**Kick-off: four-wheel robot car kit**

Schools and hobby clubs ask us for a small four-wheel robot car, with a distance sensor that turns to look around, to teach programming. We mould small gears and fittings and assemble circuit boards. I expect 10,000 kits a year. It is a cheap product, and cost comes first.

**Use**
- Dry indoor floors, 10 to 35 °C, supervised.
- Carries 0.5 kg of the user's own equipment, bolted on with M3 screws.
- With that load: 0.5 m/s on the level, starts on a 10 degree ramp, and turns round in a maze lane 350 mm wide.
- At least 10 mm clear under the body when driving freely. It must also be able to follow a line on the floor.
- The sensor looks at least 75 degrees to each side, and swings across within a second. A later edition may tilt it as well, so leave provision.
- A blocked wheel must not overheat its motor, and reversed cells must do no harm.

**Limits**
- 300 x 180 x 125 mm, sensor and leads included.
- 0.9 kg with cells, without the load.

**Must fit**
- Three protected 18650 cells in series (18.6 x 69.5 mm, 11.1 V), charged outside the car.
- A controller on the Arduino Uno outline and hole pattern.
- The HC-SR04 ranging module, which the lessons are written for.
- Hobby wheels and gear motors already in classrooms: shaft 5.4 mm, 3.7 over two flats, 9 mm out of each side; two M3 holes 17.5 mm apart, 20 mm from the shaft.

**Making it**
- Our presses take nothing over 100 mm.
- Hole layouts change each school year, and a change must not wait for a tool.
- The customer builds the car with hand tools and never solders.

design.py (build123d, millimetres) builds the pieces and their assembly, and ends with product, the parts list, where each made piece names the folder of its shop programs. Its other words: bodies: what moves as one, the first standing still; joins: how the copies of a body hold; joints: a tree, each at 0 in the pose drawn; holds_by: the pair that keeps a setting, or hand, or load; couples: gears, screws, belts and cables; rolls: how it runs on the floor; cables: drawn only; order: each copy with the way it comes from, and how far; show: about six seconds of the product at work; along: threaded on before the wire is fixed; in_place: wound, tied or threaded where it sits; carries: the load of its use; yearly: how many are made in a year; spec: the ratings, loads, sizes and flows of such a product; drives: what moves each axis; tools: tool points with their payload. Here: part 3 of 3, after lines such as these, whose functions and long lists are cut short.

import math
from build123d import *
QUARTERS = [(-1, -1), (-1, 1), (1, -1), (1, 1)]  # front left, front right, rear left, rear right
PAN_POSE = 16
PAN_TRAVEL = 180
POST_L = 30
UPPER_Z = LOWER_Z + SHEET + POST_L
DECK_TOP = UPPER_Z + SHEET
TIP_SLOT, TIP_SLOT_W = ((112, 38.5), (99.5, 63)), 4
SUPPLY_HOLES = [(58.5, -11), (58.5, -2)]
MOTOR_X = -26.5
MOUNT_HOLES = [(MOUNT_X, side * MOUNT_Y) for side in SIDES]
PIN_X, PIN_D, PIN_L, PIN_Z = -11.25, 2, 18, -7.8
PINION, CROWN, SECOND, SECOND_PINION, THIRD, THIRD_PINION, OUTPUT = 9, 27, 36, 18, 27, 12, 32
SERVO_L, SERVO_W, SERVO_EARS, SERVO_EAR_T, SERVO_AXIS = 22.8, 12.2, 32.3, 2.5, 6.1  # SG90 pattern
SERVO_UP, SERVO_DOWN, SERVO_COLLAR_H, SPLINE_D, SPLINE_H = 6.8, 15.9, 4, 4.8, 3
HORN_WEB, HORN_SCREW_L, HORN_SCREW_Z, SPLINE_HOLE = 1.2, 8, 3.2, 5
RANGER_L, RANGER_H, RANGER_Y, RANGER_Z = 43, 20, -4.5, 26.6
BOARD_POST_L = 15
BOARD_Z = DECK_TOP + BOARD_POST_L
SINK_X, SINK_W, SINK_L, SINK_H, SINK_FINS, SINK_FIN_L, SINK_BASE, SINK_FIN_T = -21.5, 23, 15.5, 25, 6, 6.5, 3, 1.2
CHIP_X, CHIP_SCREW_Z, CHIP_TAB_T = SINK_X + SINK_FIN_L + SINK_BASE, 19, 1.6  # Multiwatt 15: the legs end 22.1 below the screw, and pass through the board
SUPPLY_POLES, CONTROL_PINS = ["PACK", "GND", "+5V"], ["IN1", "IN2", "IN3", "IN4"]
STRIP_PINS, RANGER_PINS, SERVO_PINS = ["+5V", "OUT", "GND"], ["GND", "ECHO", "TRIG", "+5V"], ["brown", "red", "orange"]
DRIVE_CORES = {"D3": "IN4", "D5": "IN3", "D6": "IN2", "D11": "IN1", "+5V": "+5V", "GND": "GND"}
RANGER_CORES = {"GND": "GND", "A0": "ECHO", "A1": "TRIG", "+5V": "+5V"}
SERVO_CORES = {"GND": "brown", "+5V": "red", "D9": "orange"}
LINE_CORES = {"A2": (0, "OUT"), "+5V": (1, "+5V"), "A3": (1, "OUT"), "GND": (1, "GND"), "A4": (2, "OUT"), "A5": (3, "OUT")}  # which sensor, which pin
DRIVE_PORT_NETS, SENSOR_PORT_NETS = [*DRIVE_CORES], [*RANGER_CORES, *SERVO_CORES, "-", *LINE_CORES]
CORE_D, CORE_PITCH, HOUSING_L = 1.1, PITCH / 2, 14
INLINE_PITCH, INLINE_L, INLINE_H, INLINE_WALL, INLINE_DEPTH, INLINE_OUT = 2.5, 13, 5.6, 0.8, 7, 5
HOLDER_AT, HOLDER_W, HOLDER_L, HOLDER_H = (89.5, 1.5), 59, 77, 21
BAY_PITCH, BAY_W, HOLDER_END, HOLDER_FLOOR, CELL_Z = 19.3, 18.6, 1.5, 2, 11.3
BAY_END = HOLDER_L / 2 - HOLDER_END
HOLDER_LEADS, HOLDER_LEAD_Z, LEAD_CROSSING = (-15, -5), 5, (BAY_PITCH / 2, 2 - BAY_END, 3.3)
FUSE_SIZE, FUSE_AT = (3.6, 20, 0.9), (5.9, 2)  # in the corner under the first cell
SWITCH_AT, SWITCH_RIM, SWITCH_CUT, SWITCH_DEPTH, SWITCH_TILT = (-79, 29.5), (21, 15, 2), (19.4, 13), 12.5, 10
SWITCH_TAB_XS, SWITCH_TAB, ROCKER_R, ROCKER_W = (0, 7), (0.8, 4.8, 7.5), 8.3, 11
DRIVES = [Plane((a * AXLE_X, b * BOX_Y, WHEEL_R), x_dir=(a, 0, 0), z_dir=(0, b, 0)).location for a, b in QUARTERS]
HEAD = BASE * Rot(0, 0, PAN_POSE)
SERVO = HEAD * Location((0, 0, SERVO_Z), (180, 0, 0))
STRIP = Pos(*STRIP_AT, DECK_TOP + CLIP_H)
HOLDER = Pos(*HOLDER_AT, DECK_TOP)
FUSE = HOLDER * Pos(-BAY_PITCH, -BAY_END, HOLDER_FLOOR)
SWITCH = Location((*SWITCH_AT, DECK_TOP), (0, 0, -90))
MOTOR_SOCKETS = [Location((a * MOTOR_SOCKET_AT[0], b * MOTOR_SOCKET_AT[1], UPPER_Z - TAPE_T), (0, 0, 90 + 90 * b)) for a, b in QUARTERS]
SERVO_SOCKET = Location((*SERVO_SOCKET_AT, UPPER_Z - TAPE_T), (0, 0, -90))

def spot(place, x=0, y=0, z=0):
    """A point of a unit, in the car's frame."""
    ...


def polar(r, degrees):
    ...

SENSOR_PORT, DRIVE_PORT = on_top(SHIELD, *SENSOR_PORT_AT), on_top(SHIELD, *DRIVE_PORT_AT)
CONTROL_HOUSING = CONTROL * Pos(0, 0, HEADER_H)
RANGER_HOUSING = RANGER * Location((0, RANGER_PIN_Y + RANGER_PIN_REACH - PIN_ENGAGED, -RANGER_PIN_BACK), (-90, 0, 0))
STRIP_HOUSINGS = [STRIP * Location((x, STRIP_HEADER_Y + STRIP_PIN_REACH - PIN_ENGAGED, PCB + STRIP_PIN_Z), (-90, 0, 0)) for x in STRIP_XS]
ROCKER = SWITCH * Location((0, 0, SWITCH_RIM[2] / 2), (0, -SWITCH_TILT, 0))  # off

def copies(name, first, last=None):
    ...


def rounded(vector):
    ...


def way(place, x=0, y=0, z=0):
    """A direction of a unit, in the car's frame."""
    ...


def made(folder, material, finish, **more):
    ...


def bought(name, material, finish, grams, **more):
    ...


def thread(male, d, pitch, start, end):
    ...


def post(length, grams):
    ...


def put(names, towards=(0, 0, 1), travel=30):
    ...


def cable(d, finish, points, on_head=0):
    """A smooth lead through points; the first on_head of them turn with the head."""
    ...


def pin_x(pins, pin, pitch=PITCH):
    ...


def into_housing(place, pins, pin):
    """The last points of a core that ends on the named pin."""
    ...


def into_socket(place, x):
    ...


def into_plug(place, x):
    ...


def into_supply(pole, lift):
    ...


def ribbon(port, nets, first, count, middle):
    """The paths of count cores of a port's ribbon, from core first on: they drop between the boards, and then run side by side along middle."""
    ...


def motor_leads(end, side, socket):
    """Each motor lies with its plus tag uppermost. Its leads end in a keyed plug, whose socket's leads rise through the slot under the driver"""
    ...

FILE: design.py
def supply_leads():
    """The holder's leads loop over the rear left tip."""
    red, black = ([spot(HOLDER, x, y - HOLDER_L / 2, HOLDER_LEAD_Z) for y in (HOLDER_END - 0.3, -2)] for x in HOLDER_LEADS)
    corner = (LEAD_CROSSING[0] + 2.3, HOLDER_FLOOR + 1.1)  # beside the last cell
    from_spring = [spot(HOLDER, *point) for point in (
        (BAY_PITCH - 3, BAY_END - 0.8, CELL_Z - 4), (corner[0] + 0.6, BAY_END - 2, corner[1] + 1), *[(corner[0], y, corner[1]) for y in (31, 28, -26, -31)],
        (corner[0] - 0.8, *LEAD_CROSSING[1:]), (corner[0] - 4, *LEAD_CROSSING[1:]), (HOLDER_LEADS[1] + 2, LEAD_CROSSING[1] + 0.5, HOLDER_LEAD_Z - 1))]
    from_fuse = spot(FUSE, FUSE_AT[0] - 1, FUSE_AT[1], FUSE_SIZE[2] + 0.8)
    slot = Vector(TIP_SLOT[0][0] + TIP_SLOT[1][0], -TIP_SLOT[0][1] - TIP_SLOT[1][1]) / 2
    tabs = [[spot(SWITCH, x, SWITCH_TAB[1] / 2 + y, 3 - SWITCH_DEPTH - SWITCH_TAB[2]) for y in (0, 2)] for x in SWITCH_TAB_XS]
    red_loop = [(83, -47, 57.5), (97, -57, 59), (106, -66, 66), (107, -69, 73.5), (100, -61, 75), (92.5, -55, 68), (96, -56, 62), (104, -53, 60)]
    black_loop = [(90, -46, 57), (100, -53, 57.5), (109, -64, 65), (110, -67, 74.5), (102, -59, 76.5), (94, -53, 69), (97, -53, 63), (105, -49, 61)]

    def down_slot(x, y):
        return [slot + (x, y, z) for z in (DECK_TOP + 2, UPPER_Z - 3)]

    def up_to_driver(hole, pole, lift):
        return [(*hole, UPPER_Z - 3), (*hole, DECK_TOP + 1), (hole[0] - 5, hole[1], BOARD_Z), *into_supply(pole, lift)]

    return [
        cable(1.6, "red pvc", [from_fuse, *red, *red_loop, *down_slot(0, 0), (100, -38, 39), (74, -10, 38), (40, -4, 38), (-50, -2, 38), (-70, 12, 37), (-71.5, 25, 36), *tabs[0][::-1]]),
        cable(1.6, "red pvc", [*tabs[1], (-72, 17, 39), (-52, 1, 40.5), (35, -8, 40.5), (54, -11, 41.5), *up_to_driver(SUPPLY_HOLES[0], "PACK", 0)]),
        cable(1.6, "black pvc", [*from_spring, *black, *black_loop, *down_slot(2, 4), (102, -34, 42), (78, -7, 41), (63, -2, 42), *up_to_driver(SUPPLY_HOLES[1], "GND", 0.4)]),
    ]


def servo_lead():
    """The servo's own flat lead: it arches to the deck, turns close round its edge to keep clear of the left front tyre, and ends in a keyed plug."""
    middle = [Vector(point) for point in (
        (-80, -1, 92.5), (-72, -5, 94), (-68, -13, 93), (-71.5, -18, 81.5), (-83, -20, 67.5), (-87.5, -19.5, 59), (-83, -18.5, 56), (-72, -21.5, 57), (-65, -31, 59.5),
        (-63.5, -43, 58.5), (-68, -50, 55.7), (-72, -51.6, 51), (-79, -50.2, 46), (-89, -47, 41), (-96, -42, 39.5))]
    flat = Vector(-0.6, 0.2, 0.75)
    across = [(flat - flat.project_to_line(b - a)).normalized() for a, b in zip([middle[0], *middle], [*middle[1:], middle[-1]])]
    leads = []
    for colour in SERVO_PINS:
        k = pin_x(SERVO_PINS, colour, 1)
        start = [spot(SERVO, SERVO_AXIS + x, -1.2 * k, z - SERVO_DOWN) for x, z in ((0, 0.8), (4, -1.6))]
        side_by_side = [point + offset * 1.2 * k for point, offset in zip(middle, across)]
        plug = into_plug(SERVO_SOCKET, k * INLINE_PITCH)
        leads.append(cable(1.2, f"{colour} pvc", start + side_by_side + [plug[0] + (-5, 0, -2.5)] + plug, on_head=2))
    return leads


def drive_ribbon():
    """Passes under the driver, and rises behind it to the control header and the 5 V and ground poles"""
    leads = []
    for path, pin in zip(ribbon(DRIVE_PORT, DRIVE_PORT_NETS, 0, len(DRIVE_CORES), [(-1, -1, 63.5), (12, -1, 63)]), DRIVE_CORES.values()):
        if pin in CONTROL_PINS:
            end = into_housing(CONTROL_HOUSING, CONTROL_PINS, pin)
            x, y, z = end[0]
            rise = [(x, y, 63), (x + 6.5, y, 69), (x + 6.5, y, z), (x + 3.3, y, z + 3.3)]
        else:
            end = into_supply(pin, -0.7)
            x, y, z = end[0]
            rise = [(x - 2, y, 63), (x + 4, y, 68)]
        leads.append(cable(CORE_D, "black pvc", path + rise + end))
    return leads


def sensor_ribbon():
    """Splits under the controller. The ranger's cores have a loop for a full pan, and the line sensor's a coil that lets it reach the nose"""
    on_head = [spot(HEAD, *point) for point in ((16, 7, 15), (18, 9, 25), (13, 10.5, 31.5), (3, 11, 32.5), (-6, 8, 38), (-10, -2, 47), (-11.5, RANGER_Y, 54), (-15, RANGER_Y, 57))]
    to_ranger = [(-12, 27, 63.5), (-27, 25, 63.5), (-39, 12, 63.5), (-47, -2, 63.5), (-58, -4, 61), (-65, 4, 57), (-72, 12, 55.5), (-78, 13, 59), *on_head]
    to_servo = [(-12, 22.4, 60.5), (-40, 22.5, 57), (-50, 22.5, 56.5), (-56.5, 21.5, 55), (-57, 19.5, 51.5), (-57.5, 16.5, 47.5), (-61, 5, 46), (-67, -14, 46), (-69, -32, 47)]
    coil = [Vector(-36, 6, 60.5 - k / 4) + polar(9.5, 90 + 45 * k) for k in range(21)]
    to_line = [(-12, 15.4, 62), *coil, (-30, -3.8, 55.5)]
    leads = []
    for path, pin in zip(ribbon(SENSOR_PORT, SENSOR_PORT_NETS, 0, len(RANGER_CORES), to_ranger), RANGER_CORES.values()):
        leads.append(cable(CORE_D, "black pvc", (path + into_housing(RANGER_HOUSING, RANGER_PINS, pin))[::-1], on_head=len(on_head) + 3))
    for path, pin in zip(ribbon(SENSOR_PORT, SENSOR_PORT_NETS, len(RANGER_CORES), len(SERVO_CORES), to_servo), SERVO_CORES.values()):
        leads.append(cable(CORE_D, "black pvc", path + into_socket(SERVO_SOCKET, pin_x(SERVO_PINS, pin, INLINE_PITCH))))
    for path, (n, pin) in zip(ribbon(SENSOR_PORT, SENSOR_PORT_NETS, len(SENSOR_PORT_NETS) - len(LINE_CORES), len(LINE_CORES), to_line), LINE_CORES.values()):
        end = into_housing(STRIP_HOUSINGS[n], STRIP_PINS, pin)
        x, y, z = end[0]
        clear_of_post = -1.5 if n == 2 else 0
        leads.append(cable(CORE_D, "black pvc", path + [(x + clear_of_post - 3, path[-1].Y - 1, 57.5), (x + clear_of_post, y + 3.5, z - 1)] + end))
    return leads


WHEEL_NAMES = ["front left", "front right", "rear left", "rear right"]
GEAR_RATIO = CROWN / PINION * SECOND / PINION * THIRD / SECOND_PINION * OUTPUT / THIRD_PINION
MOTOR_RPM = 9100
MOTOR_NAME = f"small brushed DC motor 130, 9 V, 13.5 ohm, {MOTOR_RPM} rpm, 0.67 A and 0.004 N m stalled"
SERVO_NAME = "hobby servo micro 9 g, plastic gears, 0.15 N m, with cross horn"
RANGER_NAME = "ultrasonic ranging module HC-SR04, 5 V 15 mA"
BRIDGE_NAME = "dual H-bridge L298N, Multiwatt 15, 46 V 2 A"
HOLDER_NAME = f"battery holder for 3 protected 18650 cells, {HOLDER_L} x {HOLDER_W} x {HOLDER_H}, leads, 11.1 V"
SWITCH_NAME = "rocker switch 21 x 15, snap-in for panels to 3 mm, 1 pole, 6 A"
LARGE_CAP_NAME, SMALL_CAP_NAME = "electrolytic capacitor 220 uF 35 V, 8 x 10.5", "electrolytic capacitor 47 uF 25 V, 6.3 x 5.4"
BLOCK_NAME = "terminal block, {} poles, pcb 5.00 mm, 300 V, 10 A"
ANGLED_NAME = "angled pin strip, 3 ways at 2.54 mm, yellow"
TIE_NAME = "cable tie 2.5 x 100, nylon, 80 N"
PORT_NAME, RIBBON_PLUG_NAME = "keyed box header, {} ways at 2.54 mm, 1 A", "keyed IDC ribbon plug, {} ways at 2.54 mm, 1 A"
HOUSING_NAME, INLINE_NAME = "crimp housing with contacts, {} ways at 2.54 mm, 1 A", "keyed wire-to-wire {}, {} ways at 2.5 mm, 3 A"
PAPER, YELLOW, BLUE = "#d49a55 plastic", "#f2dc0c plastic", "#2a7be0 plastic"  # the acrylic keeps its masking paper


def drive_joints(n, name, drive):
    axis, on_pin = way(drive, z=1), rounded(spot(drive, PIN_X))
    hinges = [("wheel", rounded(spot(drive)), axis), ("third gear", on_pin, axis), ("second gear", rounded(spot(drive)), axis),
              ("crown gear", on_pin, axis), ("rotor", rounded(spot(drive, MOTOR_X)), way(drive, x=1))]
    return [{"name": f"{name} {part}", "type": "hinge", "on": "frame", "moves": f"{name} {part}", "at": at, "axis": about} for part, at, about in hinges]


def drive_couples(n, name, drive):
    train = [("wheel", "Output shaft"), ("third gear", "Third gear"), ("second gear", "Second gear"), ("crown gear", "Crown gear"), ("rotor", "Motor pinion")]
    ratios = [OUTPUT / THIRD_PINION, THIRD / SECOND_PINION, SECOND / PINION, CROWN / PINION]
    return [{"follows": f"{name} {fast[0]}", "drive": f"{name} {slow[0]}", "ratio": -ratio, "between": [f"{fast[1]}-{n}", f"{slow[1]}-{n}"]}
            for slow, fast, ratio in zip(train, train[1:], ratios)]


def drive_groups(n, name, drive):
    out, inward = way(drive, z=1), way(drive, z=-1)
    return [
        {"group": f"{name} motor", "steps": [{"put": [f"Motor can-{n}", f"Motor cap-{n}", f"Motor rotor-{n}"]}, put(f"Motor pinion-{n}", way(drive, x=1), 10),
                                             put(f"Motor fuse-{n}", out, 10)]},
        {"group": f"{name} gear motor", "steps": [
            {"put": [f"Gearbox base-{n}"]}, put(f"Gear pin-{n}", out), put(f"Crown gear-{n}", out), put(f"@{name} motor", out),
            put(f"Second gear-{n}", out), put(f"Third gear-{n}", out), put(f"Output shaft-{n}", out, 40), put(f"Gearbox lid-{n}", out),
            put(copies("Gearbox screw", 2 * n - 1, 2 * n), inward), put(f"Motor strap-{n}", way(drive, x=-1), 35), put(f"Encoder disc-{n}", inward, 10)]},
        {"group": f"{name} wheel", "steps": [{"put": [f"Rim-{n}"]}, put(f"Tyre-{n}", out)]},
    ]


def drive_mounting(n, name, drive):
    """The lower screw goes first, while a spanner still reaches its nut from above."""
    out, inward = way(drive, z=1), way(drive, z=-1)
    screws = [k for _, k in sorted((spot(drive, *at).Z, k) for k, at in enumerate(MOUNT_HOLES, 2 * n - 1))]
    return [put(f"Motor tab-{2 * n - 1}", (0, 0, -1), 40), put(f"@{name} gear motor", travel=40), put(f"Motor tab-{2 * n}", out),
            *[step for k in screws for step in (put(f"Motor screw-{k}", out, 35), put(f"Lock nut-{k}", inward, 8))]]


UNITS = [(n, name, drive) for n, (name, drive) in enumerate(zip(WHEEL_NAMES, DRIVES), 1)]
RANGER_PARTS = ["Ranger board-1", "Ranger cans-1", "Ranger mesh-1", "Ranger chips-1", "Ranger pins-1"]
SOCKETS, HEADERS = copies("Long socket", 1, 3) + ["Short socket-1"], copies("Long header", 1, 3) + ["Short header-1"]
SMALL_CAPS, LARGE_CAPS = ([[f"{size} capacitor-{n}", f"{size} capacitor base-{n}"] for n in (1, 2)] for size in ("Small", "Large"))
ON_SHIELD = ["Sensor port-1", "Drive port-1", "Jumper-4"]
JUMPERS = copies("Jumper", 1, 3)
INLINE_SOCKETS, INLINE_PLUGS = (copies(f"Motor {half}", 1, 4) + [f"Servo {half}-1"] for half in ("socket", "plug"))
PADS, LINE_HOUSINGS = copies("Foam tape", 1, 5), copies("Three-way housing", 1, 4)
PLUGGED = [*zip(HEADERS, SOCKETS), *zip(INLINE_PLUGS, INLINE_SOCKETS), *zip(LINE_HOUSINGS, copies("Line header pins", 1, 4)),
           ("Sensor plug-1", "Sensor port-1"), ("Drive plug-1", "Drive port-1"), ("Four-way housing-1", "Control header-1"), ("Four-way housing-2", "Ranger pins-1")]
SERVO_PARTS = ["Servo case-1", "Servo screws-1", "Servo output-1", "Servo horn-1"]
LAMPS = copies("Infrared emitter", 1, 4) + copies("Infrared receiver", 1, 4)
SINK_PIN_COPIES = copies("Sink pin", 1, 2)
BELOW = (0, 0, -1)

product = {
    "name": "Four-wheel robot car",
    "yearly": 10000,
    "pieces": {
        "Deck": made("deck", "acrylic", PAPER),
        "Motor tab": made("motor_tab", "acrylic", PAPER),
        "Gearbox base": made("gearbox_base", "ABS", YELLOW),
        "Gearbox lid": made("gearbox_lid", "ABS", YELLOW),
        "Motor pinion": made("motor_pinion", "acetal (POM)", "white plastic"),
        "Crown gear": made("crown_gear", "PA6", "white plastic"),
        "Second gear": made("second_gear", "acetal (POM)", "white plastic"),
        "Third gear": made("third_gear", "PA6", "white plastic"),
        "Output shaft": made("output_shaft", "acetal (POM)", "white plastic"),
        "Motor strap": made("motor_strap", "PET", "clear", flexible=True),
        "Encoder disc": made("encoder_disc", "ABS", "black plastic"),
        "Rim": made("rim", "ABS", YELLOW),
        "Tyre": made("tyre", "rubber NR", "black rubber"),
        "Head base": made("head_base", "PA6", "black plastic"),
        "Left yoke": made("left_yoke", "PA6", "black plastic"),
        "Right yoke": made("right_yoke", "PA6", "black plastic"),
        "Line clip": made("line_clip", "PA6", "black plastic"),
        "Sink guard": made("sink_guard", "PA6", "black plastic"),
        "Controller board": made("controller_board", "FR4", "#1560b0 plastic"),
        "Shield board": made("shield_board", "FR4", "#1560b0 plastic"),
        "Driver board": made("driver_board", "FR4", "#c0281e plastic"),
        "Line board": made("line_board", "FR4", "#c0281e plastic"),
        "Heat sink": made("heat_sink", "aluminium 6063-T6", "#161616 anodised",
                          threads=[thread(False, 3, 0.5, (CHIP_X, 0, CHIP_SCREW_Z), (CHIP_X - SINK_BASE, 0, CHIP_SCREW_Z))]),
        "Sink pin": bought("knurled solder pin 1.5 x 7, tinned brass", "brass", "tin", 0.1),
        "Foam tape": bought("double-sided foam tape pad, 8 x 8 x 1", "foam", "dark grey foam", 0.01),
        "Deck post": post(POST_L, 4.8),
        "Board post": post(BOARD_POST_L, 2.4),
        "Nut": {"bought": "ISO4032 M3"},
        "Wave washer": {"bought": "DIN137 M3"},
        "Lock nut": {"bought": "ISO10511 M3"},
        "Motor screw": {"bought": "ISO7045 M3x30"},
        "Base screw": {"bought": "ISO7045 M3x10"},
        "Deck screw": {"bought": "ISO7045 M3x8"},
        "Board screw": {"bought": "ISO7045 M3x6"},
        "Sink screw": {"bought": "ISO7045 M3x5"},
        "Horn screw": {"bought": f"TAPPING 2x{HORN_SCREW_L}"},
        "Holder screw": {"bought": "ISO10642 M3x10"},
        "Gearbox screw": {"bought": "TAPPING 1.7x10"},
        "Yoke screw": {"bought": "TAPPING 2x14"},
        "Gear pin": {"bought": "ISO2338 2x18"},
        "Motor can": bought(MOTOR_NAME, "steel", "zinc steel", 15),
        "Motor cap": bought(MOTOR_NAME, "nylon", "black plastic", 1.4),
        "Motor rotor": bought(MOTOR_NAME, "steel", "steel", 0.65),
        "Motor fuse": bought("low-temperature resettable strap fuse, sleeved, 16 V, holds 1.1 A at 25 C and 0.4 A at 60 C", "nickel", "black plastic", 0.2),
        "Servo case": bought(SERVO_NAME, "ABS", "#1f35b5 plastic", 9.5),
        "Servo screws": bought(SERVO_NAME, "steel", "nickel", 0.07),
        "Servo output": bought(SERVO_NAME, "acetal (POM)", "white plastic", 0.5),
        "Servo horn": bought(SERVO_NAME, "nylon", "white plastic", 0.3),
        "Ranger board": bought(RANGER_NAME, "FR4", "#1560b0 plastic", 2.6),
        "Ranger cans": bought(RANGER_NAME, "aluminium", "aluminium", 5),
        "Ranger mesh": bought(RANGER_NAME, "steel", "dark grey paint", 0.2),
        "Ranger chips": bought(RANGER_NAME, "epoxy", "black plastic", 0.4),
        "Ranger pins": bought(RANGER_NAME, "brass", "tin", 0.2),
        "Left tie": bought(TIE_NAME, "nylon", "black plastic", 0.25, flexible=True),
        "Right tie": bought(TIE_NAME, "nylon", "black plastic", 0.25, flexible=True),
        "Bridge body": bought(BRIDGE_NAME, "epoxy", "black plastic", 1.3),
        "Bridge metal": bought(BRIDGE_NAME, "copper", "tin", 4.7),
        "Two-pole block": bought(BLOCK_NAME.format(2), "PA6", BLUE, 1.2),

        "Two-pole clamps": bought(BLOCK_NAME.format(2), "brass", "nickel", 0.37),
        "Three-pole block": bought(BLOCK_NAME.format(3), "PA6", BLUE, 1.8),
        "Three-pole clamps": bought(BLOCK_NAME.format(3), "brass", "nickel", 0.55),
        "Large capacitor": bought(LARGE_CAP_NAME, "aluminium", "aluminium", 0.9),
        "Large capacitor base": bought(LARGE_CAP_NAME, "PPS", "black plastic", 0.04),
        "Small capacitor": bought(SMALL_CAP_NAME, "aluminium", "aluminium", 0.3),
        "Small capacitor base": bought(SMALL_CAP_NAME, "PPS", "black plastic", 0.03),
        "Jumper": bought("pin header 1x2 with shunt, 2.54 mm pitch", "PBT", "black plastic", 0.2),
        "Long socket": bought("shield socket strip, 8 ways at 2.54 mm, 8.5 high", "PBT", "black plastic", 0.7),
        "Short socket": bought("shield socket strip, 6 ways at 2.54 mm, 8.5 high", "PBT", "black plastic", 0.5),
        "Long header": bought("shield pin strip, 8 ways at 2.54 mm", "brass", "black plastic", 0.5),
        "Short header": bought("shield pin strip, 6 ways at 2.54 mm", "brass", "black plastic", 0.4),
        "Control header": bought("pin strip, 4 ways at 2.54 mm", "brass", "black plastic", 0.25),
        "Sensor port": bought(PORT_NAME.format(len(SENSOR_PORT_NETS)), "PBT", "black plastic", 1.8),
        "Drive port": bought(PORT_NAME.format(len(DRIVE_PORT_NETS)), "PBT", "black plastic", 1),
        "Sensor plug": bought(RIBBON_PLUG_NAME.format(len(SENSOR_PORT_NETS)), "PBT", "black plastic", 2),
        "Drive plug": bought(RIBBON_PLUG_NAME.format(len(DRIVE_PORT_NETS)), "PBT", "black plastic", 1.1),
        "Three-way housing": bought(HOUSING_NAME.format(3), "nylon", "black plastic", 0.3),
        "Four-way housing": bought(HOUSING_NAME.format(4), "nylon", "black plastic", 0.5),
        "Motor socket": bought(INLINE_NAME.format("socket", 2), "nylon", "black plastic", 0.6),
        "Motor plug": bought(INLINE_NAME.format("plug", 2), "nylon", "black plastic", 0.4),
        "Servo socket": bought(INLINE_NAME.format("socket", 3), "nylon", "black plastic", 0.8),
        "Servo plug": bought(INLINE_NAME.format("plug", 3), "nylon", "black plastic", 0.6),
        "Infrared emitter": bought("infrared LED 5 mm, 940 nm, 1.3 V 20 mA, 0.03 W", "epoxy", "clear", 0.3),
        "Infrared receiver": bought("phototransistor 5 mm, 940 nm, with daylight filter", "epoxy", "black plastic", 0.3),
        "Line header bar": bought(ANGLED_NAME, "PBT", YELLOW, 0.1),
        "Line header pins": bought(ANGLED_NAME, "brass", "tin", 0.1),
        "Holder tray": bought(HOLDER_NAME, "PP", "black plastic", 20),
        "Holder contacts": bought(HOLDER_NAME, "spring steel, nickel plated", "nickel", 2.5, flexible=True),
        "Fuse": bought("resettable strap fuse for cell packs, sleeved, 15 V, holds 2.6 A, trips at 5.2 A", "nickel", "black plastic", 0.3),
        "Switch body": bought(SWITCH_NAME, "PA66", "black plastic", 2.8),
        "Switch button": bought(SWITCH_NAME, "PA66", "black plastic", 0.9),
    },
    "bodies": {
        "frame": ["Deck-1"],
        "head": ["Servo case-1", "Servo screws-1", "Left yoke-1", "Right yoke-1", *copies("Yoke screw", 1, 2), *RANGER_PARTS, "Left tie-1", "Right tie-1", "Four-way housing-2"],
        "button": ["Switch button-1"],
        **{f"{name} {part}": [f"{piece}-{n}" for piece in pieces] for n, name, _ in UNITS for part, pieces in (
            ("wheel", ("Output shaft", "Rim", "Tyre", "Encoder disc")), ("third gear", ("Third gear",)), ("second gear", ("Second gear",)),
            ("crown gear", ("Crown gear",)), ("rotor", ("Motor rotor", "Motor pinion")))},
    },
    "joins": [
        # Sockets with crush ribs; the flats carry the wheel's torque.
        *[[f"{a}-{n}", f"{b}-{n}", "press"] for n, _, _ in UNITS for a, b in (("Motor pinion", "Motor rotor"), ("Rim", "Output shaft"), ("Encoder disc", "Output shaft"))],
        *[[f"{part}-{n}", f"{shell}-{n}", join] for n, _, _ in UNITS for part, join in (("Gear pin", "press"), ("Motor strap", "snap")) for shell in ("Gearbox base", "Gearbox lid")],
        # The tyre is stretched over a flange, and grips the rim by its tension
        *[[f"Tyre-{n}", f"Rim-{n}", "snap"] for n, _, _ in UNITS],
        *[[tie, held, "tie"] for tie, yoke in (("Left tie-1", "Left yoke-1"), ("Right tie-1", "Right yoke-1")) for held in (yoke, "Ranger board-1")],
        ["Switch body-1", "Deck-2", "snap"], ["Line clip-1", "Deck-2", "snap"], ["Line clip-1", "Line board-1", "press"],
        ["Fuse-1", "Holder contacts-1", "solder"],
        *[[f"Motor fuse-{n}", f"Motor can-{n}", "glue"] for n, _, _ in UNITS],
        # A jumper is its soldered pins and its shunt in one
        *[[part, "Controller board-1", "solder"] for part in SOCKETS + copies("Small capacitor", 1, 2)],
        *[[part, "Shield board-1", "solder"] for part in HEADERS + ON_SHIELD + ["Two-pole block-3"]],
        *[[part, "Driver board-1", "solder"] for part in JUMPERS + SINK_PIN_COPIES + copies("Large capacitor", 1, 2) + copies("Two-pole block", 1, 2)
          + ["Three-pole block-1", "Control header-1", "Bridge metal-1"]],
        *[[part, "Line board-1", "solder"] for part in LAMPS + copies("Line header bar", 1, 4)],
        *[[pin, "Heat sink-1", "press"] for pin in SINK_PIN_COPIES],
        # The shield and the plugs are held by their sprung contacts, and pull off by hand
        *[[plug, socket, "press"] for plug, socket in PLUGGED],
        # The tape sticks by its own adhesive.
        *[[pad, held, "glue"] for pad, socket in zip(PADS, INLINE_SOCKETS) for held in ("Deck-2", socket)],
    ],
    "joints": [
        *[joint for unit in UNITS for joint in drive_joints(*unit)],
        {"name": "pan", "type": "hinge", "on": "frame", "moves": "head", "at": rounded(spot(SERVO)), "axis": [0, 0, 1],
         "range": [-PAN_TRAVEL / 2 - PAN_POSE, PAN_TRAVEL / 2 - PAN_POSE]},
        {"name": "switch", "type": "hinge", "on": "frame", "moves": "button", "at": rounded(spot(ROCKER)), "axis": way(SWITCH, y=1),
         "range": [0, 2 * SWITCH_TILT], "holds_by": ["Switch button-1", "Switch body-1"]},
    ],
    "couples": [couple for unit in UNITS for couple in drive_couples(*unit)],
    # After the drops in bridge, fuses and cells a stalled motor gets 0.55 A at 11.1 V, and its wheel 0.095 N m (0.080 at 9.6 V).
    # The rating is what 0.3 A gives, no-load current included: 1.2 W in the winding, and for a pair under the hold current of the bridge's fuse.
    # With cells and payload (1.3 kg) a wheel needs 0.032 N m to speed up at 1 m/s2 on 10 degrees, and for a second or two 0.064 N m to turn on the spot.
    "drives": [
        *[{"joint": f"{name} wheel", "by": [f"Motor can-{n}", f"Motor rotor-{n}"], "rated": 0.04, "peak": 0.095, "speed": round(6 * MOTOR_RPM / GEAR_RATIO), "brake": False}
          for n, name, _ in UNITS],
        {"joint": "pan", "by": ["Servo case-1", "Servo output-1"], "rated": 0.05, "peak": 0.15, "speed": 500, "brake": False},
    ],
    "tools": [{"on": "Deck-2", "at": [0, 0, DECK_TOP], "payload_kg": 0.5}],
    "carries": [{"on": ["Deck-2"], "newtons": 5}],
    "rolls": {"along": [-1, 0, 0], "wheels": [[f"{name} wheel", f"Tyre-{n}"] for n, name, _ in UNITS]},
    # Rails
    #   Pack: three protected 18650 cells, 11.1 V (12.6 full), charged outside the car; 1.3 A at the drives' rating, 3 A with all motors and the servo stalled.
    #     Plus goes through the fuse on the holder's contact and the 6 A switch, which cuts all drives, to the driver's supply terminal; minus goes straight there.
    #     A FET on the driver blocks reversed cells.
    #   5 V: step-down converter on the driver, 2 A; 0.86 A at most for servo (0.7), controller and sensors (0.12) and the bridge's logic. It goes to the shield by
    #     the drive ribbon. Under 9 V the converter shuts off, and with it both bridges; the cells' own boards cut off the last few mA.
    #     The controller's linear regulator serves only its jack.
    # Loads
    #   Left motors, in parallel at the left terminal: bridge A. Right motors: bridge B, the right terminal. They get 9 V at full duty.
    #     A stalled pair takes 1.3 A of the bridge's 2 A, and opens that bridge's resettable fuse as the board warms (holds 0.75 A; trips at 1.5 A cold, 1.1 A at 60 C).
    #     Each motor's minus lead passes a strap fuse on its can, which is to open when a single stalled motor gets hot.
    #     The chip lies on its sink with thermal paste. It loses 2.9 W at the drives' rating (junction 90 C), and 4 W turning on the spot with the payload (115 C if kept up), both with the sink bare; the guard adds to that.
    #   Drive ribbon, 6 cores from the shield's short port: bridge inputs 1 to 4 (D11, D6, D5, D3), 5 V and ground.
    #   Sensor ribbon, 14 cores from its long port: ranger (A0 echo, A1 trigger), pan servo (D9), line sensors (A2 to A5), each with 5 V and ground.
    #     The line sensors are parked looking sideways; to follow a line their clip is pulled off the deck and pushed onto the lower deck's nose.
    #   There are no brakes, and the encoder discs have no pickups.
    "cables": [*[lead for quarter, socket in zip(QUARTERS, MOTOR_SOCKETS) for lead in motor_leads(*quarter, socket)],
               *supply_leads(), *servo_lead(), *drive_ribbon(), *sensor_ribbon()],
    "order": [
        *[group for unit in UNITS for group in drive_groups(*unit)],
        {"group": "controller", "steps": [{"put": ["Controller board-1"]}, *[put(cap) for cap in SMALL_CAPS], put(SOCKETS)]},
        {"group": "shield", "steps": [{"put": ["Shield board-1"]}, put(HEADERS, BELOW), put(["Two-pole block-3", "Two-pole clamps-3"]), put(ON_SHIELD)]},
        {"group": "bridge", "steps": [{"put": ["Heat sink-1"]}, put(SINK_PIN_COPIES, BELOW), put(["Bridge body-1", "Bridge metal-1"], (1, 0, 0)), put("Sink screw-1", (1, 0, 0))]},
        {"group": "driver", "steps": [{"put": ["Driver board-1"]}, *[put(cap) for cap in LARGE_CAPS], put(JUMPERS), put("Control header-1"), put("@bridge"),
                                      *[put([f"Two-pole block-{n}", f"Two-pole clamps-{n}"]) for n in (1, 2)], put(["Three-pole block-1", "Three-pole clamps-1"])]},
        {"group": "line sensor", "steps": [{"put": ["Line board-1"]}, put(LAMPS), *[put([f"Line header bar-{n}", f"Line header pins-{n}"]) for n in range(1, 5)],
                                           put("Line clip-1", BELOW), put(LINE_HOUSINGS, way(STRIP, y=1), 10)]},
        {"group": "head", "steps": [{"put": SERVO_PARTS}, put("Right yoke-1", way(HEAD, y=1)), put("Left yoke-1", way(HEAD, y=-1)),
                                    put(copies("Yoke screw", 1, 2), way(HEAD, y=-1)), put(RANGER_PARTS, way(HEAD, x=-1)),
                                    {"put": ["Left tie-1", "Right tie-1"], "in_place": "tied"}]},
        {"group": "upper deck", "steps": [
            {"put": ["Deck-2"]}, put(copies("Board post", 1, 8)), put(copies("Wave washer", 5, 12), BELOW), put(copies("Nut", 5, 12), BELOW),
            put("Head base-1"), put(copies("Base screw", 1, 4)), put(copies("Lock nut", 9, 12), BELOW), put("@head"), put("Horn screw-1", BELOW),
            put(["Holder tray-1", "Holder contacts-1"]), put(copies("Holder screw", 1, 2)), put(copies("Lock nut", 13, 14), BELOW),
            {"put": ["Fuse-1"], "path": [[0, 2, 0], [0, 0, 30]]}, put(["Switch body-1", "Switch button-1"]), put(PADS, BELOW), put(INLINE_SOCKETS, BELOW)]},
        {"put": ["Deck-1"]},
        *[step for unit in UNITS for step in drive_mounting(*unit)],
        put(copies("Deck post", 1, 4)), put(copies("Wave washer", 1, 4), BELOW), put(copies("Nut", 1, 4), BELOW),
        put("@upper deck"), put(copies("Deck screw", 1, 4)),
        *[put(plug, way(socket, y=-1), 10) for plug, socket in zip(INLINE_PLUGS, (*MOTOR_SOCKETS, SERVO_SOCKET))],
        put("@driver"), put("Sink guard-1"), put("@controller"), put(copies("Board screw", 1, 8)), put("@shield"), put("@line sensor"),
        put(["Sensor plug-1", "Drive plug-1", *copies("Four-way housing", 1, 2)], travel=12),
        *[put(f"@{name} wheel", way(drive, z=1)) for _, name, drive in UNITS],
    ],
    "show": [{"move": {"switch": 2 * SWITCH_TILT}, "seconds": 0.2}, {"move": {"roll": 220, "pan": -PAN_POSE}, "seconds": 1.5},
             {"move": {"pan": 70 - PAN_POSE}, "seconds": 0.7}, {"move": {"pan": -70 - PAN_POSE}, "seconds": 1.1}, {"move": {"pan": -PAN_POSE}, "seconds": 0.6},
             {"move": {"roll": -60}, "seconds": 1.5}, {"move": {"roll": 0, "pan": 0}, "seconds": 0.8}, {"move": {"switch": 0}, "seconds": 0.2}],
    "spec": {"grams": 664, "size": [268, 158, None], "volts": 11.1},
}
